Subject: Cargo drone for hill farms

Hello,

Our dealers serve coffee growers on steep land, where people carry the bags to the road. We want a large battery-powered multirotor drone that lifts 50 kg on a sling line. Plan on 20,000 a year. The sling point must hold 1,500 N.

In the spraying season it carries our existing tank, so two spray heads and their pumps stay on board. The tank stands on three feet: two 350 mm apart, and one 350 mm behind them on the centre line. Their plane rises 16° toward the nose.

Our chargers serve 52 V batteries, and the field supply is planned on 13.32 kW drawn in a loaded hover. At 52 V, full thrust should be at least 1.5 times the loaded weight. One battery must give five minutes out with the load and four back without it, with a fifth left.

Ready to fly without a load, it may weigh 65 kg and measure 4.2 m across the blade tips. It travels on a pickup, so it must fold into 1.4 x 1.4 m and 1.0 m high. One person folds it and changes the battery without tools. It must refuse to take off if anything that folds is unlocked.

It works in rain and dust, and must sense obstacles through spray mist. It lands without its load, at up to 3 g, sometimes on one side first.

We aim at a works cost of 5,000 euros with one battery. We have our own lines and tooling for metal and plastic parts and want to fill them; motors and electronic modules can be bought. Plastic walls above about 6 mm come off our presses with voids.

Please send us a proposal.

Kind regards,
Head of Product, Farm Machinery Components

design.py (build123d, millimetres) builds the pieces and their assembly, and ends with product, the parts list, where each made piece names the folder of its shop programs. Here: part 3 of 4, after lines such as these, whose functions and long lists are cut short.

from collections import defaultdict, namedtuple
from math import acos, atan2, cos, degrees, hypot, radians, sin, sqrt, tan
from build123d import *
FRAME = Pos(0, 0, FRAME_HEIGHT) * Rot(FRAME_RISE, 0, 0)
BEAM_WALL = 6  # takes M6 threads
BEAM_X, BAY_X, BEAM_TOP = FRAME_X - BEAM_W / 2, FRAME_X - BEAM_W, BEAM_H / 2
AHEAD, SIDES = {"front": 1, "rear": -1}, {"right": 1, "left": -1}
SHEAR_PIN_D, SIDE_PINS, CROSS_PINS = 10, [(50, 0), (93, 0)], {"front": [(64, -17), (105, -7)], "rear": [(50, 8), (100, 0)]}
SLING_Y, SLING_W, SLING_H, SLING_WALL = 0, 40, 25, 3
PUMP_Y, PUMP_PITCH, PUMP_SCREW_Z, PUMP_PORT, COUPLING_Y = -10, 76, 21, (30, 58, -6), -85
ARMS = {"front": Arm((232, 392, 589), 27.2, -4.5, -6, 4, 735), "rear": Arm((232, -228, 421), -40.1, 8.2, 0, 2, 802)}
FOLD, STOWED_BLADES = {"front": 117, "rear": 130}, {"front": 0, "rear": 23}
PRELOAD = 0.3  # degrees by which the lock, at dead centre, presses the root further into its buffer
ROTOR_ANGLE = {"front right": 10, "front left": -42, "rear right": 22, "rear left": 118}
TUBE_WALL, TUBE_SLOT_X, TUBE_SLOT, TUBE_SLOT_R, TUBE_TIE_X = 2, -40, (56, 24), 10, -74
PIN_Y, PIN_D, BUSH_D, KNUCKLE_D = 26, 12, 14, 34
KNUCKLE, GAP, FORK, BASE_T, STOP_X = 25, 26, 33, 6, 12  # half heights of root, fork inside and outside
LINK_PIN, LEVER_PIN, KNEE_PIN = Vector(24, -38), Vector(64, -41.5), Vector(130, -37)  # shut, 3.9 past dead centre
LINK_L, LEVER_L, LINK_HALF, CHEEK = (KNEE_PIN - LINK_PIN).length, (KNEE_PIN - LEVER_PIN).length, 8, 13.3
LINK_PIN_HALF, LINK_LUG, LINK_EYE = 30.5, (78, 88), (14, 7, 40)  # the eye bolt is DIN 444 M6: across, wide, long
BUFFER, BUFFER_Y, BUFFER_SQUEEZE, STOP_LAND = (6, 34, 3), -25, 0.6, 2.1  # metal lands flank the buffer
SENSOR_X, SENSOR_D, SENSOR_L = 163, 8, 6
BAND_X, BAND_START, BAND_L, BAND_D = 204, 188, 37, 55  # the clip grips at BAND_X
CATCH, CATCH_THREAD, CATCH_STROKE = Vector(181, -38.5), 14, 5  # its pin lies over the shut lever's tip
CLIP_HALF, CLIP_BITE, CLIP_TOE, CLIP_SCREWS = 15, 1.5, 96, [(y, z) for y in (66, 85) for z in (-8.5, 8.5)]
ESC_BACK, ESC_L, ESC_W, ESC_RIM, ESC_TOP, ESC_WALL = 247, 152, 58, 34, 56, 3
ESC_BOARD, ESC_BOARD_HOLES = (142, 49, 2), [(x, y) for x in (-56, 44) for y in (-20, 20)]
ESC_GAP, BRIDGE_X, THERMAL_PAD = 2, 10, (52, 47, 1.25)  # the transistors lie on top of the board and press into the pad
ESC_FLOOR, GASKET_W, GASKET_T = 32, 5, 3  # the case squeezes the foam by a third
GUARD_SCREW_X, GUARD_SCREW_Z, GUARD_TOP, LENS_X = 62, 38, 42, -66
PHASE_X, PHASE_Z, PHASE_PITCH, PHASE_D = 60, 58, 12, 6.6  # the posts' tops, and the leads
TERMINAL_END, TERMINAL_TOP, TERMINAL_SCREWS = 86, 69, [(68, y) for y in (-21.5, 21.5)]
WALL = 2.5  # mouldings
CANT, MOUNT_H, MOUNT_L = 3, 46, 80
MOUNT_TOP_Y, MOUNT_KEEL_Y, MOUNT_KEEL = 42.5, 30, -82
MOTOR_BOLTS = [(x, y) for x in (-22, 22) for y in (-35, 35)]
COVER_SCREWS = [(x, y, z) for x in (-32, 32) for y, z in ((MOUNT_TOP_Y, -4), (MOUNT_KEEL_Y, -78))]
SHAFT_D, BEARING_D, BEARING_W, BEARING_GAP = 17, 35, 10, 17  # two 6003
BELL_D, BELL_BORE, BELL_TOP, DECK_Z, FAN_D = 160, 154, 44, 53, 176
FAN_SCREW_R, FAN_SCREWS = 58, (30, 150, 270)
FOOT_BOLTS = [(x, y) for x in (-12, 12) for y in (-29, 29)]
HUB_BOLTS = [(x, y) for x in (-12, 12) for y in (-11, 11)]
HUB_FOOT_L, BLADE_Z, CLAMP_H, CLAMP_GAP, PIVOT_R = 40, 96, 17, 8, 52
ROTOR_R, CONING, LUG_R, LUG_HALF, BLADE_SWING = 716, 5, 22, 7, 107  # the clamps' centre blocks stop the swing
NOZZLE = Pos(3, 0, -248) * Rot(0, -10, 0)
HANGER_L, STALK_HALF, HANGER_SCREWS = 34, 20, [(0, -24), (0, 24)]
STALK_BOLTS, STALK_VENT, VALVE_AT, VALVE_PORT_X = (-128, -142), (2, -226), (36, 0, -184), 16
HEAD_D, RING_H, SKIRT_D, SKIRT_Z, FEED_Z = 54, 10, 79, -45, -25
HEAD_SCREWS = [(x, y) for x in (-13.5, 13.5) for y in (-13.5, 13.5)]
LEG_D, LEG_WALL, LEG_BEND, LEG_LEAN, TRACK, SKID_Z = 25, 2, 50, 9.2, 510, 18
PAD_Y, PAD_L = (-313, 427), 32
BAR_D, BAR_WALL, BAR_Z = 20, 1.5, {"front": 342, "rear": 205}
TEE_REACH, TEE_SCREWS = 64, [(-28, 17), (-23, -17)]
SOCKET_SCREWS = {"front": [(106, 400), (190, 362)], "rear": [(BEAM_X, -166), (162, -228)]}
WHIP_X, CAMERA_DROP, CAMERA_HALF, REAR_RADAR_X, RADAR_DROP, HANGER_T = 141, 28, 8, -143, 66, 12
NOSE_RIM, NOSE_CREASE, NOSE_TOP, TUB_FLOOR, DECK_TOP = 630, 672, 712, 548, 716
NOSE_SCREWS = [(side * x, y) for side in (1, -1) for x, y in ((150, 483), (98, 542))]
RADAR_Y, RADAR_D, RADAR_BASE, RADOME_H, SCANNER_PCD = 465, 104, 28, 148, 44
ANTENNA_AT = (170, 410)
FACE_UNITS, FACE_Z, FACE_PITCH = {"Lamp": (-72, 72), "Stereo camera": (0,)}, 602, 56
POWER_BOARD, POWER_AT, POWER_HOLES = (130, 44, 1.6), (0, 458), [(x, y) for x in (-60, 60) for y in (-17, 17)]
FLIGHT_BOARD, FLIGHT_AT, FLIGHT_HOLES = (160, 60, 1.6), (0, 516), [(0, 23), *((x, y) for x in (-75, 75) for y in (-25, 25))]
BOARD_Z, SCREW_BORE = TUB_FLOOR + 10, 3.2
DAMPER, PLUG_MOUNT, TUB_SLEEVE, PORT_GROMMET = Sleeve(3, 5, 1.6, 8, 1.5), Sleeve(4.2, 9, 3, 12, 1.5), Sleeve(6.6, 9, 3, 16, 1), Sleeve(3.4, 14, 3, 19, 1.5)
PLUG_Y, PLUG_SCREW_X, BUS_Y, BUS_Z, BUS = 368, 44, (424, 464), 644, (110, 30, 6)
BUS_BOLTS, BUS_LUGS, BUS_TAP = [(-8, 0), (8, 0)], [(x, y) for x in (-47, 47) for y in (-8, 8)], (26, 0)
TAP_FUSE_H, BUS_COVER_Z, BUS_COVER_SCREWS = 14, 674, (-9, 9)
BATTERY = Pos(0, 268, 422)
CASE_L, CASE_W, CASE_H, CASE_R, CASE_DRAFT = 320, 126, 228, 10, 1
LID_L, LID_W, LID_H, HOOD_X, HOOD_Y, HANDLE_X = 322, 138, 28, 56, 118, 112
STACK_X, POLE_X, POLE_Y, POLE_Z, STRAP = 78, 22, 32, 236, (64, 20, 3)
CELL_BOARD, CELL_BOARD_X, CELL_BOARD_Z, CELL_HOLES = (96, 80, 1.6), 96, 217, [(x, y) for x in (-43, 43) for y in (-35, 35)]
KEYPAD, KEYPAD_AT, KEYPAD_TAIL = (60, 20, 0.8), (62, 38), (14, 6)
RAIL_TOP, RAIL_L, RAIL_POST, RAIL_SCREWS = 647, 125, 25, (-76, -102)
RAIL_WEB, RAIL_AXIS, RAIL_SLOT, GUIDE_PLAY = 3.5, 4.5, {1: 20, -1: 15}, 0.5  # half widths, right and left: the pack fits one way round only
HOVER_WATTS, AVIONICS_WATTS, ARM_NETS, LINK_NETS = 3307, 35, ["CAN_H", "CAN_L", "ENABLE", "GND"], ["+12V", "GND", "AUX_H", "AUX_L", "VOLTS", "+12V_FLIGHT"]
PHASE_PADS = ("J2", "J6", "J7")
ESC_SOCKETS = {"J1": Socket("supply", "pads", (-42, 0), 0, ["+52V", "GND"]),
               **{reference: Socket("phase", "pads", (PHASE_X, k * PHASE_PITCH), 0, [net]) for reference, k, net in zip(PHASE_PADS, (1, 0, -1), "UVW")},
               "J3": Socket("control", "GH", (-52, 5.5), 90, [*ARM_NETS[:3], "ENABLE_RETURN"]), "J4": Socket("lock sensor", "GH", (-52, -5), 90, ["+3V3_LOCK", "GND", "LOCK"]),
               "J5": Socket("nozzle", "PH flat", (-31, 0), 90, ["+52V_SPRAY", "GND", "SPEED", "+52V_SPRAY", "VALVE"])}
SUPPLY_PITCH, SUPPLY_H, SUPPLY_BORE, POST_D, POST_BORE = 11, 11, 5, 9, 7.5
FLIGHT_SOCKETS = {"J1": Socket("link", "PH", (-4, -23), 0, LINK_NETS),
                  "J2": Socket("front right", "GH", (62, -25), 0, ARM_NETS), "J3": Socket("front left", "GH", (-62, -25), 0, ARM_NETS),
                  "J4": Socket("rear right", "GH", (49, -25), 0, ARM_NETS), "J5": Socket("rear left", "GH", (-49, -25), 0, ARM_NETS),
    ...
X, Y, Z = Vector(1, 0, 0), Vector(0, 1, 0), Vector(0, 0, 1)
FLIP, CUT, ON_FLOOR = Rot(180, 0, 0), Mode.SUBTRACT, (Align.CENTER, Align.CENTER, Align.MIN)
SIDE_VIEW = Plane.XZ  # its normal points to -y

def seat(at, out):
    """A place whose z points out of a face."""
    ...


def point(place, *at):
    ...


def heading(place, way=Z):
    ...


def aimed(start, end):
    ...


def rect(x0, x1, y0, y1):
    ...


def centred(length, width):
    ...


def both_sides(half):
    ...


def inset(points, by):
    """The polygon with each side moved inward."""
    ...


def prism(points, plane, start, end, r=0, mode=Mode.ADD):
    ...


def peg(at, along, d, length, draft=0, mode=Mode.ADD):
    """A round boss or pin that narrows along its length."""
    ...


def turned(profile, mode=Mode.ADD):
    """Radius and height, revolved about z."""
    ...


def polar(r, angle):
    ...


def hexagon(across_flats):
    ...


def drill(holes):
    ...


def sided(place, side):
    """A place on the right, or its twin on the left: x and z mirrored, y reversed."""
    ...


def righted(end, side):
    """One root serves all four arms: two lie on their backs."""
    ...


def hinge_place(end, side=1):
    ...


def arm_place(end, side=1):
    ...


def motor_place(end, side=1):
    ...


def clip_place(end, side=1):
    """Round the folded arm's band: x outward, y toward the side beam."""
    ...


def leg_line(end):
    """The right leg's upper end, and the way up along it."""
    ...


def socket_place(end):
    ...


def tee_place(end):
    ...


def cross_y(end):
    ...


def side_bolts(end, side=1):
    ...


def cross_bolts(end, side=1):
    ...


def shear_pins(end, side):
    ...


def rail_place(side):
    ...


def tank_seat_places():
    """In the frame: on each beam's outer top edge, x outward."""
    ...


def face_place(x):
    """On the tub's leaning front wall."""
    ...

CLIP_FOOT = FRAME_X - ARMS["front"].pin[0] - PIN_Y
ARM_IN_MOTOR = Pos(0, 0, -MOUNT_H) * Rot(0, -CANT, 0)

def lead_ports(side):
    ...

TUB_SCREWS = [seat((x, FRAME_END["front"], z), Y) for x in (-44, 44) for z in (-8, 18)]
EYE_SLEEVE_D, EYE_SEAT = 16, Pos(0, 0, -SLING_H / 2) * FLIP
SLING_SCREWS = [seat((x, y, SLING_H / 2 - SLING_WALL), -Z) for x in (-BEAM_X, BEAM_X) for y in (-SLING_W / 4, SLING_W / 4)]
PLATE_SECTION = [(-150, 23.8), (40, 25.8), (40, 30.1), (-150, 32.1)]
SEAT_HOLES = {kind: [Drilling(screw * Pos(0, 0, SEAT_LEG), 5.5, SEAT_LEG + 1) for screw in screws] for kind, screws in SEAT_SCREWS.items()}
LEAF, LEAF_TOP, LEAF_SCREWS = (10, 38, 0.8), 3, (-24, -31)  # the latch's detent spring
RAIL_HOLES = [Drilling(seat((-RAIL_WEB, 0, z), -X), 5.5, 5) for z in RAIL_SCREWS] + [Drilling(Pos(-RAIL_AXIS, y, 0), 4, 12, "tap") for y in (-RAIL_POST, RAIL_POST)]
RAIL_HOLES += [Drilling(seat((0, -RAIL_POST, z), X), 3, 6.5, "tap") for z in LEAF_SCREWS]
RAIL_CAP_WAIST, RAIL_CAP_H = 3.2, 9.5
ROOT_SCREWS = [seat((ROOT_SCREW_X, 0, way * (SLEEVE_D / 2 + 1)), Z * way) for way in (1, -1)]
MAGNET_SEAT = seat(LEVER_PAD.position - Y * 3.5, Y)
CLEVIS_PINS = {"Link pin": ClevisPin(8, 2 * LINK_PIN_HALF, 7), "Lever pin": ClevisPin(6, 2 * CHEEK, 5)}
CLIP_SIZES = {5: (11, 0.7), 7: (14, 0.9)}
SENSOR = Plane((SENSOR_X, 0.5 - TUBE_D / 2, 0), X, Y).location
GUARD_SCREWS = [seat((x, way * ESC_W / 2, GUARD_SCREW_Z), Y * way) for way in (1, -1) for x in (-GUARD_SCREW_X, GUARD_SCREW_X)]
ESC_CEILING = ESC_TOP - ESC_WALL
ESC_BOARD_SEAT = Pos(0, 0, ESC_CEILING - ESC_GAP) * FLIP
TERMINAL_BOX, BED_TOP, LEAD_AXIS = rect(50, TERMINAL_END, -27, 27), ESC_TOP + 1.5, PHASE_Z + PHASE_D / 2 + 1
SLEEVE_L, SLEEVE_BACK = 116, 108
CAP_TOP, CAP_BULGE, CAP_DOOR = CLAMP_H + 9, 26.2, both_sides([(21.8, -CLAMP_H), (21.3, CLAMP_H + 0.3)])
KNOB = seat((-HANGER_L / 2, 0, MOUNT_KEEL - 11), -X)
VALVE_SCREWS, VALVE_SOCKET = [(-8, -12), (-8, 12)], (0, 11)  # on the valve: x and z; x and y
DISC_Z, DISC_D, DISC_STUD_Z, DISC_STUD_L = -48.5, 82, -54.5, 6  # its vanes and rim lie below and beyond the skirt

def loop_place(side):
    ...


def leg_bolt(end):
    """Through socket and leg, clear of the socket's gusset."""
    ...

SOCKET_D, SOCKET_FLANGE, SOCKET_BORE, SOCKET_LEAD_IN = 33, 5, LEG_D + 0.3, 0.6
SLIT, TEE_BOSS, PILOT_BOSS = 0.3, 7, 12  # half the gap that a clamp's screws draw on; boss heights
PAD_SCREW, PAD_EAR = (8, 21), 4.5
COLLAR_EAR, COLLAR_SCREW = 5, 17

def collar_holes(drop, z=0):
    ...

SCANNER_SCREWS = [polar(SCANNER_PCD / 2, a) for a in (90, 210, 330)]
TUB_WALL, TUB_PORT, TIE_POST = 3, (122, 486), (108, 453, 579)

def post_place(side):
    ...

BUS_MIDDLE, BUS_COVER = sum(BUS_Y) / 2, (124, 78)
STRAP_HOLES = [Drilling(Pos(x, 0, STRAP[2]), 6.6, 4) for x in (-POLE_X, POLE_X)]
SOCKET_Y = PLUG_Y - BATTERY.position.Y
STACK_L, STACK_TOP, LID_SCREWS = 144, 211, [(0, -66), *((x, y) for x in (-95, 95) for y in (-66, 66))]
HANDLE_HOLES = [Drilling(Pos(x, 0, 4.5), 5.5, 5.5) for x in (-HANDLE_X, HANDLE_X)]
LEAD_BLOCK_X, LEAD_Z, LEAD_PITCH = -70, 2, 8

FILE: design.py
def make_pump():
    """x from the beam's face into the bay, y along the beam."""
    with BuildPart() as pump:
        prism(rect(-44, 44, -24, 27), Plane.YZ, 0, 3, 4)
        prism(rect(-26, 26, -22, 14), Plane.YZ, 3, 40, 4)
        peg((30, -46, -6), Y, 40, 92)
        for way in (1, -1):
            peg((30, way * 26, -6), Y * way, 46, 8)
            peg((30, way * 46, -6), Y * way, 16, 12)
        prism(rect(23.6, 36.4, -8.3, -3.7), SIDE_VIEW, -PUMP_PORT[1], 6 - PUMP_PORT[1], mode=CUT)  # socket
        peg((30, 0, 0), Z, 22, 24)
        peg((30, 0, 24), Z, 27, 7)  # capped inlet
        with Locations((0, -PUMP_PITCH / 2), (0, PUMP_PITCH / 2)):
            peg((0, 0, PUMP_SCREW_Z), X, 5.5, 3, mode=CUT)
    return pump.part


def make_coupling():
    with BuildPart() as coupling:
        turned([(0, -6), (3, -6), (3, 0), (10, 0), (10, 10), (20, 10, 2), (20, 20, 4), (7, 22), (7, 26, 1), (0, 26)])
        for angle in range(0, 360, 60):
            peg((*polar(23, angle), 9), Z, 12, 15, mode=CUT)
    return coupling.part


def make_thumb_screw():
    with BuildPart() as screw:
        turned([(0, -10), (2.5, -10, -0.5), (2.5, 0), (5, 0), (4.5, 30), (10, 30, 1), (10, 37, 2), (0, 37)])
    return screw.part


EYE_DROP = 22


def make_eye_bolt():  # DIN 580 ring
    with BuildPart() as eye:
        with Locations(Pos(0, 0, EYE_DROP) * Rot(0, 90, 0)):
            Torus(17.5, 5)
        turned([(0, -40), (5, -40), (5, 0), (12.5, 0), (11, 7), (0, 7)])
    return eye.part


def make_whip():
    with BuildPart() as whip:
        turned([(0, -6), (3, -6), (3, 0), (7, 0), (7, 9), (4.5, 12), (4, 70, 3), (0, 70)])
    return whip.part


def make_gnss_antenna():
    with BuildPart() as antenna:
        turned([(0, -16), (5, -16), (5, 0), (22, 0), (22, 5, 2), (18.5, 7), (17.5, 38, 3), (0, 38)])
    return antenna.part


def make_pilot_camera():
    with BuildPart() as camera:
        prism(rect(-10, 10, -14, 9), Plane.YZ, -CAMERA_HALF, CAMERA_HALF, 6)
        prism(rect(-26, 20, -52, -12), Plane.YZ, -24, 24, 8)
        prism(rect(-24, 14, -42, 6), Plane.YZ, -36, -24, 8)
        peg((0, 20, -32), Y, 30, 26, -10)
        peg((0, 46, -32), -Y, 34, 8, 20, CUT)
        peg((-CAMERA_HALF, 0, 0), X, 4, 2 * CAMERA_HALF, mode=CUT)
        peg((-40, 0, 0), X, 9, 17, mode=CUT)
    return camera.part


def make_face_unit():
    with BuildPart() as unit:
        prism(centred(FACE_PITCH + 10, 28), Plane.XY, 0, 3, 10)
        prism(centred(48, 26), Plane.XY, 3, 10, 12)
        for way in (1, -1):
            peg((way * 12, 0, 10), -Z, 18, 3, 30, CUT)
            peg((way * FACE_PITCH / 2, 0, 0), Z, 3.2, 3, mode=CUT)
    return unit.part


def make_scanner_stator():
    with BuildPart() as stator:
        turned([(0, 3), (32, 3), (32, 25, 2), (5.05, 25), (5.05, 12), (0, 12)])
        prism(centred(6.4, 4.4), Plane.XY, 3, 6.2, mode=CUT)  # socket
        for x, y in SCANNER_SCREWS:
            peg((x, y, 3), Z, 4, 9, mode=CUT)
    return stator.part


def make_scanner_rotor():
    with BuildPart() as rotor:
        turned([(0, 12.1), (5, 12.1), (5, 26), (30, 26), (30, 34), (0, 34)])
        prism(centred(80, 14), Plane.XY, 34, 156, 3)
    return rotor.part


def make_cell_stack():
    """Seven pouch cells under a terminal frame, as it stands on the right."""
    with BuildPart() as stack:
        with Locations((STACK_X, 0, 3)), GridLocations(0, 16, 1, 7):
            Box(STACK_L, 15.4, 200, align=ON_FLOOR)
        prism(rect(STACK_X - STACK_L / 2, STACK_X + STACK_L / 2, -56, 56), Plane.XY, 203, STACK_TOP, 4)
        for y in (-POLE_Y, POLE_Y):
            peg((POLE_X, y, STACK_TOP), Z, 18, POLE_Z - STACK_TOP)
            peg((POLE_X, y, POLE_Z), -Z, 6, 12, mode=CUT)
        for x, y in CELL_HOLES:
            peg((CELL_BOARD_X + x, y, STACK_TOP), Z, 6, CELL_BOARD_Z - STACK_TOP)
            peg((CELL_BOARD_X + x, y, CELL_BOARD_Z), -Z, 3, 7, mode=CUT)
    return stack.part


def make_keypad():
    with BuildPart() as keypad:
        prism(centred(*KEYPAD[:2]), Plane.XY, 0, KEYPAD[2], 4)
        peg((19, 0, KEYPAD[2]), Z, 13, 0.7, 60)
        for x in range(-23, 5, 9):
            peg((x, 0, KEYPAD[2]), Z, 4, 0.4, 45)
    return keypad.part


def make_tap_fuse():
    with BuildPart() as fuse:
        prism(hexagon(13), Plane.XY, 0, TAP_FUSE_H)
        peg((0, 0, 0), -Z, 5, BUS[2])
        peg((0, 0, TAP_FUSE_H), -Z, 5, 9, mode=CUT)
    return fuse.part


def make_flanged_sleeve(bore, body, length, flange, thick, both=False):
    """Its flange stands on z = 0; a grommet has a second one."""
    with BuildPart() as sleeve:
        turned(rect(bore / 2, body / 2, -length, 0))
        for z in (0, -length - thick)[:1 + both]:
            turned(rect(bore / 2, flange / 2, z, z + thick))
    return sleeve.part


def make_main_fuse():
    with BuildPart() as fuse:
        Box(*STRAP, align=ON_FLOOR)
        prism(centred(26, 24), Plane.XY, -5, 8, 3)
        drill(STRAP_HOLES)
    return fuse.part


BLADES_X, GUIDE_PIN_X = range(-30, 31, 6), 37  # the battery connector's contacts, and the tapered pins that lead them


def make_battery_socket():
    pole_y = POLE_Y + 2 * POLE_X
    with BuildPart() as socket:
        prism(rect(-50, 50, pole_y - 9, SOCKET_Y + 12), Plane.XY, CASE_H, POLE_Z, 4)
        prism(rect(-44, 44, SOCKET_Y - 12, SOCKET_Y + 12), Plane.XY, POLE_Z, CASE_H + 25, 3)
        for x in BLADES_X:
            slot = both_sides([(2.2, CASE_H), (0.8, CASE_H + 2.5), (0.8, CASE_H + 16)])
            prism([(x + u, z) for u, z in slot], SIDE_VIEW, -SOCKET_Y - 7.5, 7.5 - SOCKET_Y, mode=CUT)
        for way in (1, -1):
            with Locations((way * GUIDE_PIN_X, SOCKET_Y, CASE_H)):
                peg((0, 0, 0), Z, 6.1, 24, mode=CUT)
                peg((0, 0, 0), Z, 8.5, 3, 30, CUT)
            peg((way * POLE_X, pole_y, POLE_Z), -Z, 6, 8, mode=CUT)
            peg((way * PLUG_SCREW_X, SOCKET_Y - 22, CASE_H), Z, 4, 8, mode=CUT)
    return socket.part


def make_battery_plug():
    with BuildPart() as plug:
        prism(rect(-52, 52, PLUG_Y - 13, PLUG_Y + 18), Plane.XY, NOSE_RIM, RAIL_TOP - 1, 4)
        prism(rect(-16, 16, PLUG_Y, BUS_Y[1] + 14), Plane.XY, NOSE_RIM, BUS_Z, 3)
        for x in BLADES_X:
            prism([(PLUG_Y - 7, RAIL_TOP - 1), (PLUG_Y + 7, RAIL_TOP - 1), (PLUG_Y + 7, RAIL_TOP + 17, 3), (PLUG_Y - 7, RAIL_TOP + 17, 3)], Plane.YZ, x - 0.75, x + 0.75)
        for way in (1, -1):
            peg((way * GUIDE_PIN_X, PLUG_Y, RAIL_TOP - 1), Z, 6, 21)
            peg((way * GUIDE_PIN_X, PLUG_Y, RAIL_TOP + 20), Z, 6, 6, 18)
            peg((way * PLUG_SCREW_X, PLUG_Y, NOSE_RIM), Z, 4, 9, mode=CUT)
        for y in BUS_Y:
            for x, _ in BUS_BOLTS:
                peg((x, y, BUS_Z), -Z, 6, 11, mode=CUT)
        for x in BUS_COVER_SCREWS:
            peg((x, BUS_MIDDLE, BUS_Z), -Z, 4, 11, mode=CUT)
    return plug.part


# ---------------------------------------------------------------- copies, in their order of assembly
PLACES, BODIES, GROUPS = defaultdict(list), defaultdict(list), []
JOINS, JOINTS, LOOPS, STOPS, BENDS, DRIVES, NAMED = [], [], [], [], [], [], {}


class Stage:
    """Steps of the assembly, or of a group that is built aside."""

    def __init__(self, name="", body="frame"):
        self.name, self.body, self.steps = name, body, []

    def put(self, piece, *places, way=Z, travel=60, body=None, together=False):
        """One step; way is in the piece's own frame. Gives the last copy's name."""
        names = []
        for place in places:
            PLACES[piece].append(place)
            names.append(f"{piece}-{len(PLACES[piece])}")
        BODIES[body or self.body] += names
        if together:
            self.steps[-1]["put"] += names
        else:
            self.steps.append({"put": names, "from": heading(places[0], way), "travel": travel} if self.steps else {"put": names})
        return names[-1]

    def bolt(self, screw, nut, grip, *seats):
        self.put(screw, *seats)
        self.put(nut, *(place * Pos(0, 0, -grip) * FLIP for place in seats), travel=14)

    def take(self, group, way, travel):
        GROUPS.append({"group": group.name, "steps": group.steps})
        self.steps.append({"put": ["@" + group.name], "from": way, "travel": travel})


def join(first, second, how):
    JOINS.append([first, second, how])
    return first


def hinge(name, on, place, **more):
    JOINTS.append({"name": name, "type": "hinge", "on": on, "moves": name, "at": place.position, "axis": heading(place), **more})


def build_frame(main):
    main.put("Side beam right", FRAME)
    for end in AHEAD:
        main.put(f"Crossbeam {end}", FRAME, way=-X)
    main.put("Side beam left", FRAME, way=-X)
    for hand, side in SIDES.items():
        for end in AHEAD:
            bracket = main.put(f"Hinge bracket {end} {hand}", hinge_place(end, side), way=X, travel=140)
            for seats in (side_bolts(end, side), cross_bolts(end, side)):
                main.put("Button screw M6x12", *(FRAME * bolt for bolt in seats))
            for k, place in enumerate(shear_pins(end, side)):
                pin = join(main.put("Shear pin", FRAME * place * Pos(0, 0, -BASE_T - BEAM_WALL), travel=20), bracket, "press")
                join(pin, f"Side beam {hand}-1" if k < len(SIDE_PINS) else f"Crossbeam {end}-1", "press")
            NAMED[f"{end} {hand} clip"] = main.put("Stowage clip", clip_place(end, side), way=X)
            main.put("Button screw M5x10", *(clip_place(end, side) * seat((CLIP_FOOT + 3.95, *at), X) for at in CLIP_SCREWS))
        NAMED[f"rear {hand} mount"] = join(main.put("Tie mount", tie_mount_place(side)), f"Hinge bracket front {hand}-1", "glue")
        for port in lead_ports(side):
            join(main.put("Lead grommet", FRAME * port, travel=20), f"Side beam {hand}-1", "glue")
        main.put(f"Battery rail {hand}", rail_place(side), way=-X)
        main.put("Button screw M5x10", *(rail_place(side) * hole.seat for hole in RAIL_HOLES[:2]))
        NAMED[f"{hand} pump"] = main.put("Pump", pump_place(side), way=X)
        main.put("Button screw M5x10", *(pump_place(side) * seat((3, k * PUMP_PITCH / 2, PUMP_SCREW_Z), X) for k in (-1, 1)))
    for side, place in tank_seat_places().items():
        kind = "side" if side else "rear"
        main.put(f"Tank seat {kind}", FRAME * place)
        main.put("Button screw M5x10", *(FRAME * place * hole.seat for hole in SEAT_HOLES[kind]))
    main.put("Tank lock knob", FRAME * Pos(-BEAM_X, COUPLING_Y, BEAM_TOP))
    main.put("Sling beam", SLING, way=-Z)
    main.put("Cap screw M6x10", *(SLING * screw for screw in SLING_SCREWS))
    main.put("Eye sleeve", SLING * EYE_SEAT * FLIP, way=-Z)
    main.bolt("Eye bolt", "Locknut M10", SLING_H, SLING * EYE_SEAT)


SLING = FRAME * Pos(0, SLING_Y, -BEAM_TOP - SLING_H / 2)


def pump_place(side):
    return FRAME * Pos(side * BAY_X, PUMP_Y, 0) * Rot(0, 0, 90 + 90 * side)


TIE_MOUNT = (-54, -28)  # on the front brackets' upper plates


def tie_mount_place(side):
    """x along the bundle, toward the side beam."""
    (x, y), (near, far) = TIE_MOUNT, PLATE_SECTION[2:]
    slope = (far[1] - near[1]) / (near[0] - far[0])
    up = Vector(slope, 0, -side).normalized()
    along = Vector(*polar(1, 65))
    return hinge_place("front", side) * Plane((x, y, -side * (near[1] + slope * (near[0] - x))), along - up * along.dot(up), up).location


def whip_place(side):
    return FRAME * Pos(side * WHIP_X, cross_y("rear"), -BEAM_TOP) * FLIP


def bar_place(end):
    return Pos(0, tee_place(end).position.Y, BAR_Z[end])


def hung(end, x, drop, side=1):
    """Under a crossbar: z along the bar, y up."""
    return bar_place(end) * Plane((x, 0, -drop), Y * side, X * side).location


def build_radar(stage, name, place, base, screw, under=0):
    cup = stage.put(base, place)
    stator = NAMED[name] = stage.put("Radar scanner", place)
    rotor = stage.put("Radar antenna", place, body=name, together=True)
    stage.put(screw, *(place * seat((x, y, -under), -Z) for x, y in SCANNER_SCREWS))
    join(stage.put("Radome", place * Pos(0, 0, RADAR_BASE), travel=150), cup, "glue")
    hinge(name, "frame", place)
    DRIVES.append({"joint": name, "by": [stator, rotor], "rated": 0.05, "peak": 0.12, "speed": 5400})

def build_gear(main):
    for hand, side in SIDES.items():
        leg = Stage(f"{hand} landing gear")
        loop = NAMED[f"{hand} loop"] = leg.put("Landing loop", loop_place(side))
        for y in PAD_Y:
            halves = [Plane((side * TRACK / 2, y, SKID_Z), Y * way, X * way).location for way in (1, -1)]
            for half in halves:
                join(leg.put("Foot pad", half), loop, "clamp")
            for half in halves:
                leg.put("Tapping screw 3.5x16", half * Pos(*PAD_SCREW, PAD_EAR))
        for end in AHEAD:
            join(leg.put(f"Leg socket {end} {hand}", sided(socket_place(end), side), travel=70), loop, "glue")
            leg.bolt("Button screw M5x40", "Locknut M5", SOCKET_D + 0.1, sided(leg_bolt(end), side) * Pos(0, 0, SOCKET_D / 2 + 0.05))
        main.take(leg, heading(FRAME, -Z), 80)
        for end in AHEAD:
            main.put("Button screw M6x12", *(FRAME * seat((side * x, y, -BEAM_TOP - SOCKET_FLANGE), -Z) for x, y in SOCKET_SCREWS[end]), travel=100)
        NAMED[f"{hand} whip"] = main.put("Link antenna", whip_place(side), travel=20)
    for end in AHEAD:
        group, collars = Stage(f"{end} crossbar"), []
        if end == "rear":
            place = hung(end, REAR_RADAR_X, RADAR_DROP)
            build_radar(group, "rear radar", place, "Radar cradle", "Button screw M4x10")
            tip = place * Pos(0, 0, RADAR_BASE + RADOME_H)
            collars = [("Radar cradle-1", place * collar_holes(RADAR_DROP, RADAR_BASE - HANGER_T)[0].seat), (group.put("Radar hanger", tip), tip * collar_holes(RADAR_DROP)[0].seat)]
            group.put("Tapping screw 4.2x13", tip * Pos(0, 0, 3.5))
        else:
            group.put("Pilot camera", bar_place(end) * Pos(0, 0, -CAMERA_DROP))
            for side in (1, -1):
                place = hung(end, side * CAMERA_HALF, CAMERA_DROP, side)
                collars.append((group.put("Camera hanger", place, way=Y), place * collar_holes(CAMERA_DROP)[0].seat))
                group.put("Button screw M4x10", place * Pos(0, 0, 3.5))
        bar = group.put(f"Crossbar {end}", bar_place(end), way=X, travel=400)
        for name, screw in collars:
            join(name, bar, "clamp")
            group.bolt("Button screw M4x16", "Locknut M4", 2 * COLLAR_EAR, screw)
        main.take(group, Y * AHEAD[end], 120)
        for hand, side in SIDES.items():
            place = sided(tee_place(end), side) * (FLIP if side < 0 else Pos())
            for half in (main.put(f"Tee saddle {end}", place, way=-Z, travel=30), main.put(f"Tee cap {end}", place, travel=30)):
                join(half, bar, "clamp")
                join(half, NAMED[f"{hand} loop"], "clamp")
            main.put("Tapping screw 3.5x19", *(place * Pos(x, y, TEE_BOSS) for x, y in TEE_SCREWS), travel=30)


def build_motor(name, place, arm):
    rotor, spin = f"{name} rotor", place * Rot(0, 0, ROTOR_ANGLE[name])
    bell = Stage(f"{name} bell", rotor)
    shell = bell.put("Motor bell", spin)
    join(bell.put("Motor shaft", spin), shell, "press")
    magnets = join(bell.put("Magnet ring", spin, way=-Z), shell, "glue")
    motor = Stage(f"{name} motor", arm)
    base = motor.put("Motor base", place)
    for z in (BEARING_W + BEARING_GAP, 0):
        join(motor.put("Bearing outer ring", place * Pos(0, 0, z), way=-Z), base, "press")
        motor.put("Bearing inner ring", place * Pos(0, 0, z), body=rotor, together=True)
        if z:
            motor.put("Outer spacer", place * Pos(0, 0, BEARING_W), way=-Z)
            motor.put("Inner spacer", place * Pos(0, 0, BEARING_W), way=-Z, body=rotor)
    stator = NAMED[f"{name} stator"] = join(motor.put("Stator", place), base, "glue")
    motor.take(bell, heading(place), 70)
    motor.put("Shaft washer", place * FLIP, body=rotor)
    motor.put("Button screw M8x16", place * Pos(0, 0, -2) * FLIP, body=rotor)
    motor.put("Fan cover", spin, body=rotor)
    motor.put("Button screw M3x6", *(spin * Pos(*polar(FAN_SCREW_R, a), BELL_TOP + WALL) for a in FAN_SCREWS), body=rotor)
    motor.put("Hub foot", spin * Pos(0, 0, DECK_Z), body=rotor)
    motor.put("Cap screw M5x16", *(spin * Pos(x, y, DECK_Z + 6) for x, y in FOOT_BOLTS), body=rotor)
    hinge(rotor, arm, place)
    DRIVES.append({"joint": rotor, "by": [stator, magnets], "rated": 22, "peak": 40, "speed": 13200})
    return motor


def esc_place(end, side):
    return arm_place(end, side) * Pos(ARMS[end].length - ESC_BACK, 0, 0)


def build_controller(name, place, arm):
    esc = Stage(f"{name} controller", arm)
    case = esc.put("Controller case", place)
    join(esc.put(f"Status lens {name.split()[0]}", place * Pos(LENS_X, 0, ESC_TOP)), case, "glue")
    join(esc.put("Terminal bed", place), case, "glue")
    join(esc.put("Thermal pad", place * Pos(BRIDGE_X, 0, ESC_CEILING) * FLIP), case, "glue")
    bridge, under = Stage(f"{name} bridge", arm), place * ESC_BOARD_SEAT * Pos(0, 0, ESC_BOARD[2])
    board = NAMED[f"{name} board"] = bridge.put("Controller board", place * ESC_BOARD_SEAT)
    NAMED[f"{name} supply"] = join(bridge.put("Supply socket", under * Pos(*ESC_SOCKETS["J1"].at)), board, "solder")
    for reference in PHASE_PADS:
        NAMED[f"{name} {reference}"] = join(bridge.put("Phase post", place * ESC_BOARD_SEAT * Pos(*ESC_SOCKETS[reference].at) * FLIP), board, "solder")
    esc.take(bridge, heading(place, -Z), 40)
    esc.put("Button screw M3x6", *(under * Pos(x, y) for x, y in ESC_BOARD_HOLES))
    return esc


def build_nozzle(name, place, arm):
    head, disc = place * NOZZLE, f"{name} spray disc"
    nozzle = Stage(f"{name} nozzle", arm)
    housing = nozzle.put("Nozzle housing", head)
    motor = NAMED[f"{name} nozzle motor"] = nozzle.put("Nozzle motor", head, way=-Z)
    shaft = nozzle.put("Nozzle shaft", head, body=disc, together=True)
    nozzle.put("Button screw M3x6", *(head * Pos(0, y, -RING_H) for y in (-9.5, 9.5)))
    nozzle.put("Nozzle ring", head)
    NAMED[f"{name} stalk"] = nozzle.put("Nozzle stalk", head)
    nozzle.put("Tapping screw 2.9x19", *(head * seat((x, y, -RING_H - WALL), -Z) for x, y in HEAD_SCREWS))
    nozzle.put("Spray disc", head * Pos(0, 0, DISC_Z), way=-Z, body=disc)
    nozzle.put("Locknut M3", head * Pos(0, 0, DISC_Z - 7) * FLIP, body=disc)
    elbow = join(nozzle.put("Feed elbow", place, way=heading(NOZZLE, X)), housing, "press")
    NAMED[f"{name} valve"] = join(nozzle.put("Nozzle valve", place * Pos(VALVE_AT), travel=110), elbow, "press")
    for way in (1, -1):
        nozzle.put("Button screw M4x8", *(place * seat((VALVE_AT[0] + x, way * (STALK_HALF + 0.45), VALVE_AT[2] + z), Y * way) for x, z in VALVE_SCREWS))
    hinge(disc, arm, head)
    DRIVES.append({"joint": disc, "by": [motor, shaft], "rated": 0.05, "peak": 0.1, "speed": 72000})
    return nozzle


def pinned(stage, name, place, body):
    """A clevis pin from above, and its clip."""
    size = CLEVIS_PINS[name]
    pin = stage.put(name, place * Pos(0, 0, size.grip / 2), travel=size.grip + 6, body=body)
    join(stage.put(f"E-clip {size.groove}", place * Pos(0, 0, -size.grip / 2 - CLIP_SIZES[size.groove][1]) * Rot(0, 0, 180), way=-X, travel=12, body=body), pin, "snap")


def build_link(name, place):
    link = Stage(f"{name} link", f"{name} link")
    link.put("Link eye", place * Plane((LINK_L, 0, 0), Y, X).location)
    link.put("Nut M6", place * Plane((LINK_LUG[1], 0, 0), Z, X).location, way=-Z, travel=30)
    link.put("Lock link", place, way=-X, travel=30)
    link.put("Locknut M6", place * Plane((LINK_LUG[0], 0, 0), Z, -X).location, travel=14)
    return link


def build_arm(main, end, hand):
    side, name = SIDES[hand], f"{end} {hand}"
    fold, upright, motor = hinge_place(end, side), arm_place(end, side), motor_place(end, side)
    up, body = righted(end, side), f"{name} arm"
    arm = Stage(body, body)
    root = NAMED[f"{name} root"] = arm.put("Arm root", fold)
    for way in (1, -1):
        join(arm.put("Fold bush", fold * seat((0, PIN_Y, way * KNUCKLE), Z * way)), root, "press")
    join(arm.put("Lock buffer", fold * Plane((STOP_X, BUFFER_Y, 0), Y, -X).location), root, "glue")
    tube = NAMED[f"{name} tube"] = join(arm.put(f"Arm tube {name}", upright, way=X, travel=80), root, "glue")
    NAMED[f"{name} sensor"] = join(arm.put("Lock sensor", fold * SENSOR, way=-Z), tube, "glue")
    for screw in ROOT_SCREWS:
        arm.put("Button screw M5x8", fold * screw)
    join(arm.put("Catch collar", fold, way=X, travel=700), tube, "glue")
    band = join(arm.put("Arm band", upright * seat((BAND_START, 0, 0), X), travel=700), tube, "glue")
    mount = join(arm.put("Motor mount", motor, way=heading(ARM_IN_MOTOR, X), travel=100), tube, "glue")
    join(arm.put("Mount pin", motor * seat((0, -MOUNT_KEEL_Y, -MOUNT_H), Y), travel=70), mount, "press")
    arm.take(build_motor(name, motor, body), heading(motor), 40)
    arm.put("Cap screw M6x20", *(motor * seat((x, y, -8), -Z) for x, y in MOTOR_BOLTS), travel=22)
    for turn in (90, 270):
        join(arm.put("Arm sleeve", upright * Pos(ARMS[end].length - SLEEVE_BACK, 0, 0) * Rot(turn, 0, 0)), tube, "glue")
    floor = join(arm.put("Controller floor", esc_place(end, side)), tube, "glue")
    join(arm.put("Controller gasket", esc_place(end, side) * Pos(0, 0, ESC_FLOOR)), floor, "glue")
    if end == "rear":
        NAMED[f"{name} hanger"] = arm.put("Nozzle hanger", motor, way=-Z)
        arm.put("Button screw M4x12", *(motor * seat((x, y, MOUNT_KEEL - 5), -Z) for x, y in HANGER_SCREWS))
        arm.put("Hanger knob", motor * KNOB, travel=12)
        arm.take(build_nozzle(name, motor, body), heading(motor, -Z), 50)
        for way in (1, -1):
            arm.put("Button screw M4x8", *(motor * seat((0, way * (STALK_HALF + 0.25), z), Y * way) for z in STALK_BOLTS))
    handle, shut = Stage(f"{name} lever", f"{name} lever"), fold * aimed(LEVER_PIN, KNEE_PIN)
    lever = handle.put("Lock lever", shut)
    join(handle.put("Lock magnet", shut * MAGNET_SEAT), lever, "glue")
    arm.take(handle, heading(fold, -Y), 60)
    pinned(arm, "Lever pin", fold * Pos(LEVER_PIN) * up, f"{name} lever")
    plunger = fold * seat(CATCH, X)
    catch = [arm.put("Catch body", plunger, travel=25), arm.put("Catch pin", plunger, body=f"{name} catch", together=True)]
    main.take(arm, heading(fold, X), 70)
    pivot = fold * Pos(0, PIN_Y, 0)
    main.put("Fold pin", pivot * up * Pos(0, 0, FORK), travel=72)
    main.put("Pin washer", pivot * up * Pos(0, 0, -FORK) * FLIP, travel=15)
    main.put("Button screw M6x12", pivot * up * Pos(0, 0, -FORK - 1.6) * FLIP, travel=15)
    link = fold * aimed(LINK_PIN, KNEE_PIN)
    main.take(build_link(name, link), heading(link, (0.6, -0.8, 0)), 40)
    pinned(main, "Link pin", fold * Pos(LINK_PIN) * up, "frame")
    for z in (-LINK_HALF, LINK_EYE[1] / 2):
        main.put("Eye spacer", link * Pos(LINK_L, 0, z), way=-Y, travel=25, body=f"{name} link")
    pinned(main, "Lever pin", fold * Pos(KNEE_PIN) * up, f"{name} lever")
    NAMED[f"{name} last"] = main.steps[-1]["put"][-1]
    hinge(body, "frame", pivot, range=[-PRELOAD, FOLD[end]])
    first = {**unlocked("front", hand), f"front {hand} lever": lever_swing("front")} if end == "rear" else {}  # the front arms fold first
    JOINTS.append({"name": f"{name} catch", "type": "slide", "on": body, "moves": f"{name} catch", "at": plunger.position, "axis": heading(plunger), "range": [0, CATCH_STROKE], "holds_by": catch})
    hinge(f"{name} lever", body, fold * Pos(LEVER_PIN) * FLIP, range=[0, lever_swing(end)], after={**unlocked(end, hand), **first}, holds_by=[catch[1], lever])
    hinge(f"{name} link", "frame", fold * Pos(LINK_PIN))
    BENDS.append([band, NAMED[f"{name} clip"]])
    LOOPS.append({"between": [f"{name} link", f"{name} lever"], "at": point(fold, KNEE_PIN), "axis": heading(fold)})
    STOPS.extend([{"joint": body, "at": -PRELOAD, "between": [root, f"Hinge bracket {name}-1"]}, {"joint": body, "at": FOLD[end], "between": [band, NAMED[f"{name} clip"]]},
                  {"joint": f"{name} lever", "at": 0, "between": [lever, tube]}])


def close_arm(main, end, hand):
    """Once the cables lie in the tube."""
    name = f"{end} {hand}"
    motor, esc, body = motor_place(end, SIDES[hand]), esc_place(end, SIDES[hand]), f"{name} arm"
    main.take(build_controller(name, esc, body), heading(esc), 40)
    for turn in (0, 180):
        join(main.put("Controller guard", esc * Rot(0, 0, turn), way=Y, body=body), NAMED[f"{name} tube"], "glue")
        main.put("Button screw M3x6", *(esc * Rot(0, 0, turn) * screw * Pos(0, 0, WALL) for screw in GUARD_SCREWS[:2]), body=body)
    NAMED[f"{name} grommet"] = main.put("Phase grommet", esc, body=body)
    main.put("Terminal screw", *(esc * Pos(PHASE_X, k * PHASE_PITCH, PHASE_Z) for k in (-1, 0, 1)), body=body)
    main.put("Terminal cover", esc, body=body)
    main.put("Tapping screw 2.9x9.5", *(esc * Pos(*at, TERMINAL_TOP) for at in TERMINAL_SCREWS), body=body)
    for cover, way in (("left", 1), ("right", -1)):
        main.put(f"Mount cover {cover}", motor, way=Y * way, body=body)
        NAMED["arms closed"] = main.put("Button screw M3x8", *(motor * seat((x, way * (y + WALL), z), Y * way) for x, y, z in COVER_SCREWS), body=body)


def stowed_blades(end, hand):
    name = f"{end} {hand}"
    return {f"{name} rotor": 90 + SIDES[hand] * STOWED_BLADES[end] - ROTOR_ANGLE[name], f"{name} blade A": 90, f"{name} blade B": -90}


def unlocked(end, hand):
    return {**stowed_blades(end, hand), f"{end} {hand} catch": CATCH_STROKE}


def lever_swing(end):
    """How far the link has drawn the lever round when the arm lies in its clip."""
    anchor = point(Pos(0, PIN_Y, 0) * Rot(0, 0, -FOLD[end]) * Pos(0, -PIN_Y, 0), LINK_PIN) - LEVER_PIN
    spread = acos((anchor.length ** 2 + LEVER_L ** 2 - LINK_L ** 2) / (2 * anchor.length * LEVER_L))
    shut = KNEE_PIN - LEVER_PIN
    return round(degrees(atan2(shut.Y, shut.X) - atan2(anchor.Y, anchor.X) - spread) % 360, 1)


def build_propeller(main, end, hand):
    name = f"{end} {hand}"
    rotor, hub = f"{name} rotor", motor_place(end, SIDES[hand]) * Rot(0, 0, ROTOR_ANGLE[name]) * Pos(0, 0, BLADE_Z)
    propeller, pivots = Stage(f"{name} propeller", rotor), [hub * Rot(0, 0, turn) * Pos(PIVOT_R, 0, 0) for turn in (0, 180)]
    propeller.put("Blade clamp", hub * FLIP)
    for letter, pivot in zip("AB", pivots):
        washer = propeller.put("Blade washer", pivot * Pos(0, 0, -CLAMP_GAP))
        bushed = Stage(f"{name} blade {letter}", f"{name} blade {letter}")
        sense = "CW" if SIDES[hand] == AHEAD[end] else "CCW"
        spar, blade = bushed.put(f"Blade spar {sense}", pivot), bushed.put(f"Blade {sense}", pivot)
        join(blade, spar, "overmould")
        join(bushed.put("Blade bush", pivot * Pos(0, 0, -LUG_HALF)), spar, "press")
        propeller.take(bushed, heading(pivot), 60)
        propeller.put("Blade washer", pivot * Pos(0, 0, LUG_HALF))
        hinge(f"{name} blade {letter}", rotor, pivot, range=[-BLADE_SWING, BLADE_SWING], holds_by=[washer, blade])
    propeller.put("Blade clamp", hub)
    propeller.put("Blade bolt", *(pivot * Pos(0, 0, CLAMP_H) for pivot in pivots))
    propeller.put("Washer M8", *(pivot * FLIP * Pos(0, 0, CLAMP_H) for pivot in pivots))
    propeller.put("Locknut M8", *(pivot * FLIP * Pos(0, 0, CLAMP_H + 1.6) for pivot in pivots))
    main.take(propeller, heading(hub), 40)
    main.put("Cap screw M6x45", *(hub * Pos(x, y, CLAMP_H) for x, y in HUB_BOLTS), body=rotor)
    main.put("Hub cap", hub, body=rotor)
    main.put("Button screw M4x25", hub * Pos(0, 0, CAP_TOP), body=rotor)


def build_tub(main):
    tub = Stage("avionics")
    floor = tub.put("Nose tub", Pos())
    for hand, side in SIDES.items():
        NAMED[f"front {hand} mount"] = join(tub.put("Tie mount", post_place(side)), floor, "glue")
    join(tub.put("Port grommet", seat((*TUB_PORT, TUB_FLOOR), -Z)), floor, "glue")
    join(tub.put("Seam tape", Pos()), floor, "glue")
    tub.put("Tub sleeve", *(FRAME * screw * Pos(0, 0, TUB_WALL) for screw in TUB_SCREWS), travel=110)
    tub.put("Power board", Pos(*POWER_AT, BOARD_Z), travel=90)
    tub.put("Tapping screw 2.9x9.5", *(Pos(*POWER_AT, BOARD_Z) * Pos(x, y, POWER_BOARD[2]) for x, y in POWER_HOLES), travel=90)
    flight, dampers = Stage("flight controller"), [Pos(*FLIGHT_AT, BOARD_Z) * Pos(x, y, FLIGHT_BOARD[2]) for x, y in FLIGHT_HOLES]
    flight.put("Flight board", Pos(*FLIGHT_AT, BOARD_Z))
    flight.put("Board damper", *dampers, travel=10)
    tub.take(flight, Z, 90)
    tub.put("Tapping screw 2.9x9.5", *(damper * Pos(0, 0, DAMPER.thick) for damper in dampers), travel=90)
    for name, xs in FACE_UNITS.items():
        tub.put(name, *map(face_place, xs))
        tub.put("Tapping screw 2.9x9.5", *(face_place(x) * Pos(way * FACE_PITCH / 2, 0, 3) for x in xs for way in (1, -1)))
    tub.put("Battery plug", Pos())
    mounts = [seat((x, PLUG_Y, NOSE_RIM - 3), -Z) for x in (-PLUG_SCREW_X, PLUG_SCREW_X)]  # the plug floats on them by 1 each way
    tub.put("Plug mount", *mounts)
    tub.put("Button screw M4x12", *(mount * Pos(0, 0, PLUG_MOUNT.thick) for mount in mounts))
    for y in BUS_Y:
        tub.put("Bus bar", Pos(0, y, BUS_Z))
        tub.put("Button screw M6x12", *(Pos(x, y, BUS_Z + BUS[2]) for x, _ in BUS_BOLTS))
    tub.put("Tap fuse", Pos(0, BUS_Y[0], BUS_Z + BUS[2]) * Pos(*BUS_TAP))
    main.take(tub, heading(FRAME, (0, 1, 1)).normalized(), 120)
    main.put("Button screw M6x12", *(FRAME * screw * Pos(0, 0, TUB_WALL + TUB_SLEEVE.thick) for screw in TUB_SCREWS), travel=110)
    main.put("Terminal screw", *(Pos(lug_seat(k, at)) for k in (0, 1) for at in [*BUS_LUGS, BUS_TAP]))


def lug_seat(bar, at):
    """Bar 0 is the positive one; its tap lies on the fuse."""
    return Vector(at[0], BUS_Y[bar] + at[1], BUS_Z + BUS[2] + TAP_FUSE_H * (bar == 0 and at == BUS_TAP))


def build_nose(main):
    main.put("Bus cover", Pos(0, BUS_MIDDLE, BUS_COVER_Z))
    main.put("Cap screw M4x45", *(Pos(x, BUS_MIDDLE, BUS_COVER_Z + 6) for x in BUS_COVER_SCREWS))
    nose = Stage("nose")
    nose.put("Nose shell", Pos())
    build_radar(nose, "nose radar", Pos(0, RADAR_Y, DECK_TOP), "Radar base", "Button screw M4x12", WALL)
    nose.bolt("GNSS antenna", "Locknut M10", WALL, *(Pos(side * ANTENNA_AT[0], ANTENNA_AT[1], DECK_TOP) for side in (1, -1)))
    main.take(nose, Z, 120)
    main.put("Cap screw M4x12", *(Pos(x, y, NOSE_RIM + WALL) for x, y in NOSE_SCREWS), travel=70)
    main.put("Locknut M4", *(Pos(x, y, NOSE_RIM - 3) * FLIP for x, y in NOSE_SCREWS), travel=90)


def build_battery(main):
    pack, lid, top = Stage("battery", "battery"), Stage("battery lid", "battery"), BATTERY * Pos(0, 0, CASE_H)
    case = pack.put("Battery case", BATTERY)
    for turn in (0, 180):
        pack.put("Cell stack", BATTERY * Rot(0, 0, turn), travel=240)
    pack.put("Battery socket", BATTERY)
    pack.put("Button screw M4x10", *(BATTERY * seat((x, SOCKET_Y - 22, CASE_H - 3), -Z) for x in (-PLUG_SCREW_X, PLUG_SCREW_X)))
    links = [("Main fuse", Pos(0, -POLE_Y, POLE_Z)), *(("Cell strap", Pos(x, POLE_Y + POLE_X, POLE_Z) * Rot(0, 0, 90)) for x in (POLE_X, -POLE_X))]
    for name, place in links:
        pack.put(name, BATTERY * place)
        pack.put("Button screw M6x10", *(BATTERY * place * hole.seat for hole in STRAP_HOLES))
    board = BATTERY * Pos(CELL_BOARD_X, 0, CELL_BOARD_Z)
    pack.put("Battery board", board)
    pack.put("Button screw M3x6", *(board * Pos(x, y, CELL_BOARD[2]) for x, y in CELL_HOLES))
    cover = lid.put("Battery lid", top)
    join(lid.put("Battery keypad", top * Pos(*KEYPAD_AT, LID_H)), cover, "glue")
    lid.put("Battery handle", top * Pos(0, 0, LID_H))
    lid.bolt("Button screw M5x16", "Locknut M5", 4.5 + WALL, *(top * Pos(0, 0, LID_H) * hole.seat for hole in HANDLE_HOLES))
    pack.take(lid, Z, 60)
    pack.put("Tapping screw 2.9x13", *(top * seat((x, y, -3), -Z) for x, y in LID_SCREWS))
    lean = tan(radians(CASE_DRAFT))
    for host, face, plan in ((cover, top * Pos(0, 0, LID_H), inset(centred(LID_L, LID_W), LID_H * lean)), (case, BATTERY * FLIP, inset(centred(CASE_L, CASE_W), CASE_H * lean))):
        for corner, turn in zip(plan, (180, 270, 0, 90)):
            join(pack.put("Corner bumper", face * Pos(*corner, 0) * Rot(0, 0, turn)), host, "glue")
    main.take(pack, Z, 320)
    for hand, side in SIDES.items():
        pivot, post = (rail_place(side) * Pos(-RAIL_AXIS, y) for y in (-RAIL_POST, RAIL_POST))
        main.put("Rail cap", post)
        main.put("Cap screw M4x20", post * Pos(0, 0, RAIL_CAP_H))
        latch = main.put("Battery latch", pivot, body=f"{hand} latch")
        main.put("Latch spring", pivot * Pos(0, 0, RAIL_CAP_H))
        main.put("Latch screw", pivot * Pos(0, 0, RAIL_CAP_H + 0.5))
        face = rail_place(side) * Plane((0, -RAIL_POST, 0), Y, X).location
        leaf = main.put("Latch leaf", face, travel=15)
        main.put("Button screw M3x6", *(face * Pos(0, y, LEAF[2]) for y in LEAF_SCREWS), travel=15)
        hinge(f"{hand} latch", "frame", pivot * FLIP, range=[0, 180], holds_by=[leaf, latch])
        BENDS.append([leaf, latch])
        STOPS.append({"joint": f"{hand} latch", "at": 0, "between": [latch, f"Battery rail {hand}-1"]})
    JOINTS.append({"name": "battery", "type": "slide", "on": "frame", "moves": "battery", "at": BATTERY.position, "axis": Z, "range": [0, 300], "comes_out": True, "holds_by": "hand",
                   "after": {f"{hand} latch": 90 for hand in SIDES}})  # its weight seats it and two latches keep it
    STOPS.append({"joint": "battery", "at": 0, "between": [case, "Battery rail right-1"]})


CORNERS = [(end, hand) for end in AHEAD for hand in SIDES]


def build_aircraft():
    main = Stage()
    build_frame(main)
    build_gear(main)
    build_tub(main)
    for corner in CORNERS:
        build_arm(main, *corner)
        close_arm(main, *corner)
    build_nose(main)
    for corner in CORNERS:
        build_propeller(main, *corner)
    build_battery(main)
    return GROUPS + main.steps


def copies(name, piece):
    return [place * piece for place in PLACES[name]]


# ---------------------------------------------------------------- wiring
# Rails
#   +52V         pack (14 cells, 58.8 V full, 500 A fuse, protection switch) to the bus bars: 260 A in a loaded hover, 660 A for seconds;
#                through a 10 A fuse on the bar to the power board, and there through 3 A to each pump and 1 A to each converter
#   +52V_AUX     each speed controller, 0.5 A fuse: only its own 12 V and 3.3 V
#   +52V_SPRAY   each speed controller, 3 A fuse: the nozzle motor (1.2 A) and the valve (0.1 A)
#   +12V_NOSE    power board, 1.25 A: the nose radar, 1 A; +12V_TAIL likewise the rear radar
#   +12V_FLIGHT  power board, 1.25 A: the flight board's 3.3 V, 0.5 A
#   +12V         power board, 1.25 A: cameras and lamps, 0.9 A; with the lamps off it stands in for +12V_FLIGHT through a diode
# Drivers and inputs
#   rotors        bridge of the arm's controller: 64 A in, 74 A a phase (165 and 140 for seconds); commands on CAN by the arm harness;
#                 the angle comes from the three phase currents and voltages
#   spray discs   own drivers; speed pulse and valve switch from the rear controllers, by the nozzle leads
#   arm locks     Hall switch to the arm's controller, by the arm harness
#   pumps, radars own drivers on the second CAN bus, by the rear arm harnesses and the nose radar lead
#   on and off    the key on the battery wakes its board, which shuts or opens the protection switch
#   stop          the pilot's cut-off, or an open arm lock on the ground, drops ENABLE; an optocoupler in each controller then cuts the gate drivers' supply
SIGNAL, SUPPLY, HEAVY, PHASE_WIRE = "AWG26 silicone", "AWG24 silicone", "AWG8 silicone", "10 mm2 silicone"
ARM_AMPS, PHASE_AMPS = round(HOVER_WATTS / 52), 74
COLOURS = ["white", "yellow", "green", "blue", "grey"]
FREE = {  # free lengths from hold to hold, run by run
    "Arm front": [105, 100, 160, 82, 82, 264, 95, 597],
    "Phase leads": [18, 100] * 3,
    "Arm rear": [115, 120, 160, 82, 82, 331, 348, 206, 90, 674, 62, 118, 115, 498, 80, 92, 104, 166, 90, 162, 48, 250],
    "Nozzle lead": [445, 55, 160],
    "Board supply": [27, 94, 80],
    "Board link": [55],
    "Battery data": [70],
    "Lamp lead": [55],
    "Stereo camera lead": [75],
    "Pilot camera lead": [105, 120, 47, 290],
    "Nose radar lead": [215],
    "Position aerial": [250],
    "Cell taps lower": [60],
    "Cell taps upper": [125],
    "Protection switch lead": [60],
    "Keypad lead": [100],
}


class Harness:
    def __init__(self, kind, place="", after=None):
        self.lengths = iter(FREE[kind])
        self.data = {"name": f"{kind} {place}".strip(), "ends": {}, "holds": {}, "runs": [], "wires": [], "cables": [], **({"after": after} if after else {})}
        HARNESSES.append(self.data)

    def socket(self, name, board, reference, **more):
        self.data["ends"][name] = {"board": board, "ref": reference, **more}
        return name

    def end(self, name, on, place, at, out, by="lead", **more):
        self.data["ends"][name] = {"on": on, "by": by, "at": point(place, *at), "out": heading(place, out), **more}
        return name

    def hold(self, name, place, at, along, **how):
        self.data["holds"][name] = {"at": point(place, *at), "along": heading(place, along).normalized(), **how}
        return name

    def run(self, *stations, **how):
        via = []
        for station in stations[:-1]:
            via += [station, next(self.lengths, 0)] if isinstance(station, str) else [station]
        self.data["runs"].append({"via": via + [stations[-1]], **how})

    def wire(self, net, start, end, size, amps, colour=None):
        usual = "black" if net == "GND" else "red" if net[0] == "+" else COLOURS[len(self.data["wires"]) % len(COLOURS)]
        self.data["wires"].append([net, start, end, f"{size} {colour or usual}", amps])

    def wires(self, start, end, nets, size=SIGNAL, amps=0.02):
        """Pin to pin; the first two, and any further rail, carry the supply."""
        for k, net in enumerate(nets, 1):
            self.wire(net, f"{start}.{k}", f"{end}.{k}", size, amps if k < 3 or net[0] == "+" else 0.02)

    def screened(self, start, end, nets, amps):
        cores = [[net, str(k), str(k), colour, amps if k < 3 else 0.02] for k, (net, colour) in enumerate(zip(nets, ("red", "black", "green", "white")), 1)]
        self.data["cables"].append({"kind": "4x0.08 screened cable", "d": 3, "from": start, "to": end, "cores": cores})

    def ready_made(self, kind, d, start, end):
        self.data["cables"].append({"kind": kind, "d": d, "from": start, "to": end})


HARNESSES, HOME = [], Pos()


def way(place, *points, side=1):
    return [point(place, side * x, y, z) for x, y, z in points]


def coil(fold, side, end):
    """Slack for the fold, as a long coil in the tube."""
    return way(fold, *((x, *polar(13, side * (2.25 * x - 90))) for x in range(80, end + 1, 20)))


def wire_arm(end, hand):
    side, name = SIDES[hand], f"{end} {hand}"
    fold, esc, motor, board = hinge_place(end, side), esc_place(end, side), motor_place(end, side), NAMED[f"{name} board"]
    loom = Harness(f"Arm {end}", hand, NAMED[f"{name} last"])
    lug = BUS_LUGS[-1][0] * side, BUS_LUGS[-1][1] * AHEAD[end]
    plus, minus = (loom.end(pole, f"Bus bar-{k}", HOME, (lug[0], y + lug[1], BUS_Z + BUS[2]), X * side, "ring M5", row=Z) for k, pole, y in zip((1, 2), ("plus", "minus"), BUS_Y))
    flight = loom.socket("flight", "Flight board-1", next(ref for ref, socket in FLIGHT_SOCKETS.items() if socket.use == name), keyed="numbered sleeve")
    inlet = esc * ESC_BOARD_SEAT * Pos(*ESC_SOCKETS["J1"].at, ESC_BOARD[2])
    supply = loom.end("supply", NAMED[f"{name} supply"], inlet, (0, 0, SUPPLY_H), Z, "bullet", row=heading(inlet, -Y), pitch=SUPPLY_PITCH, amps=120, mm2=10)
    control = loom.socket("control", board, "J3")
    rise = loom.hold("rise", esc, (TUBE_TIE_X, 0, 16.4 if end == "front" else 15.2), X, tie=NAMED[f"{name} tube"])
    fork = loom.hold("fork", post_place(side) if end == "front" else tie_mount_place(side), (0, 0, 11.2), X, tie=NAMED[f"{name} mount"])
    loom.run(plus, fork)
    loom.run(minus, fork)
    loom.run(rise, *way(esc, (-46, 0, -10), (-24, 0, -19), (-10, 0, -6), (-28, 0, 8)), supply)  # a loop, so that the controller lifts off to be unplugged
    loom.run(rise, control, cover="twisted")
    loom.run(rise, loom.socket("lock", board, "J4"), cover="twisted")
    loom.run(loom.end("switch", NAMED[f"{name} sensor"], fold * SENSOR, (SENSOR_D / 2, 0, SENSOR_L - 1.5), X), *way(fold, (225, -16, 0)), *way(esc, (-150, 0, 0)), rise, cover="sleeve")
    if end == "front":
        loom.run(flight, *way(HOME, (70, 472, 590), side=side), fork, cover="twisted")
        loom.run(fork, *way(fold, (-40, -36, 0), (-18, -25, 0), (8, -8, 0), (50, -6, 0)), *coil(fold, -side, 360), rise, cover="braid")
    else:
        wire_side(loom, hand)
    loom.wires("lock", "switch", ESC_SOCKETS["J4"].nets)
    loom.wire("+52V", "plus.1", "supply.1", HEAVY, ARM_AMPS)
    loom.wire("GND", "minus.1", "supply.2", HEAVY, ARM_AMPS)
    loom.wires(flight, control, [near if near == far else f"{near}>{far}" for near, far in zip(ARM_NETS, ESC_SOCKETS["J3"].nets)])

    phases = Harness("Phase leads", name, NAMED[f"{name} grommet"])
    for k, reference in zip((-1, 0, 1), PHASE_PADS):
        net = ESC_SOCKETS[reference].nets[0]
        post = phases.end(f"post {net}", NAMED[f"{name} {reference}"], esc, (PHASE_X, k * PHASE_PITCH, PHASE_Z), X, "ring M5", row=heading(esc), amps=120, mm2=10, fitted_in_place=True)
        winding = phases.end(f"coil {net}", NAMED[f"{name} stator"], motor, (LEAD_BLOCK_X, k * LEAD_PITCH, LEAD_Z), -X)
        phases.run(post, phases.hold(f"grommet {net}", esc, (TERMINAL_END + 3, k * PHASE_PITCH, LEAD_AXIS), X, by=NAMED[f"{name} grommet"]), *way(esc, (142, k * LEAD_PITCH, 44)), winding)
        phases.wire(net, f"{post}.1", f"{winding}.1", PHASE_WIRE, PHASE_AMPS, "black")


def wire_nozzle(hand):
    side, name = SIDES[hand], f"rear {hand}"
    esc, motor, valve = esc_place("rear", side), motor_place("rear", side), NAMED[f"{name} valve"]
    lead = Harness("Nozzle lead", hand, NAMED[f"{name} last"])
    fork = lead.hold("fork", motor, (HANGER_L / 2 + 2, 15, -118), -Z, by="tape", on=NAMED[f"{name} hanger"])
    lead.run(lead.socket("outlet", NAMED[f"{name} board"], "J5", fitted_in_place=True), *way(esc, (-18, 4, 8), (90, 10, -12)), *way(motor, (20, 9, -60), (50, 7, -84)), fork, cover="sleeve")
    lead.run(fork, lead.end("valve", valve, motor * Pos(VALVE_AT), (*VALVE_SOCKET, 20), Z, "JST PH 2", row=heading(motor, X)), cover="sleeve")
    lead.run(fork, *way(motor, (23, 3, -150), (8, 0, -168), (-1, 0, -220)), lead.end("motor", NAMED[f"{name} nozzle motor"], motor * NOZZLE, (0, 0, -RING_H - WALL), Z), cover="sleeve")
    for k, (net, far, amps) in enumerate(zip(ESC_SOCKETS["J5"].nets, ("motor.1", "motor.2", "motor.3", "valve.1", "valve.2"), (1.2, 1.2, 0.02, 0.1, 0.1)), 1):
        lead.wire(net, f"outlet.{k}", far, SUPPLY, amps)


def up_the_leg(loom, end, hand, heights, offset):
    """Ties on a leg, at these heights."""
    top, up = leg_line(end)
    side = SIDES[hand]
    spots = [top + up * ((z - top.Z) / up.Z) - heading(loop_place(1)) * (LEG_D / 2 + offset) for z in heights]
    return [loom.hold(f"leg tie {k}", HOME, (side * at.X, at.Y, at.Z), (side * up.X, up.Y, up.Z), tie=NAMED[f"{hand} loop"]) for k, at in enumerate(spots, 1)]
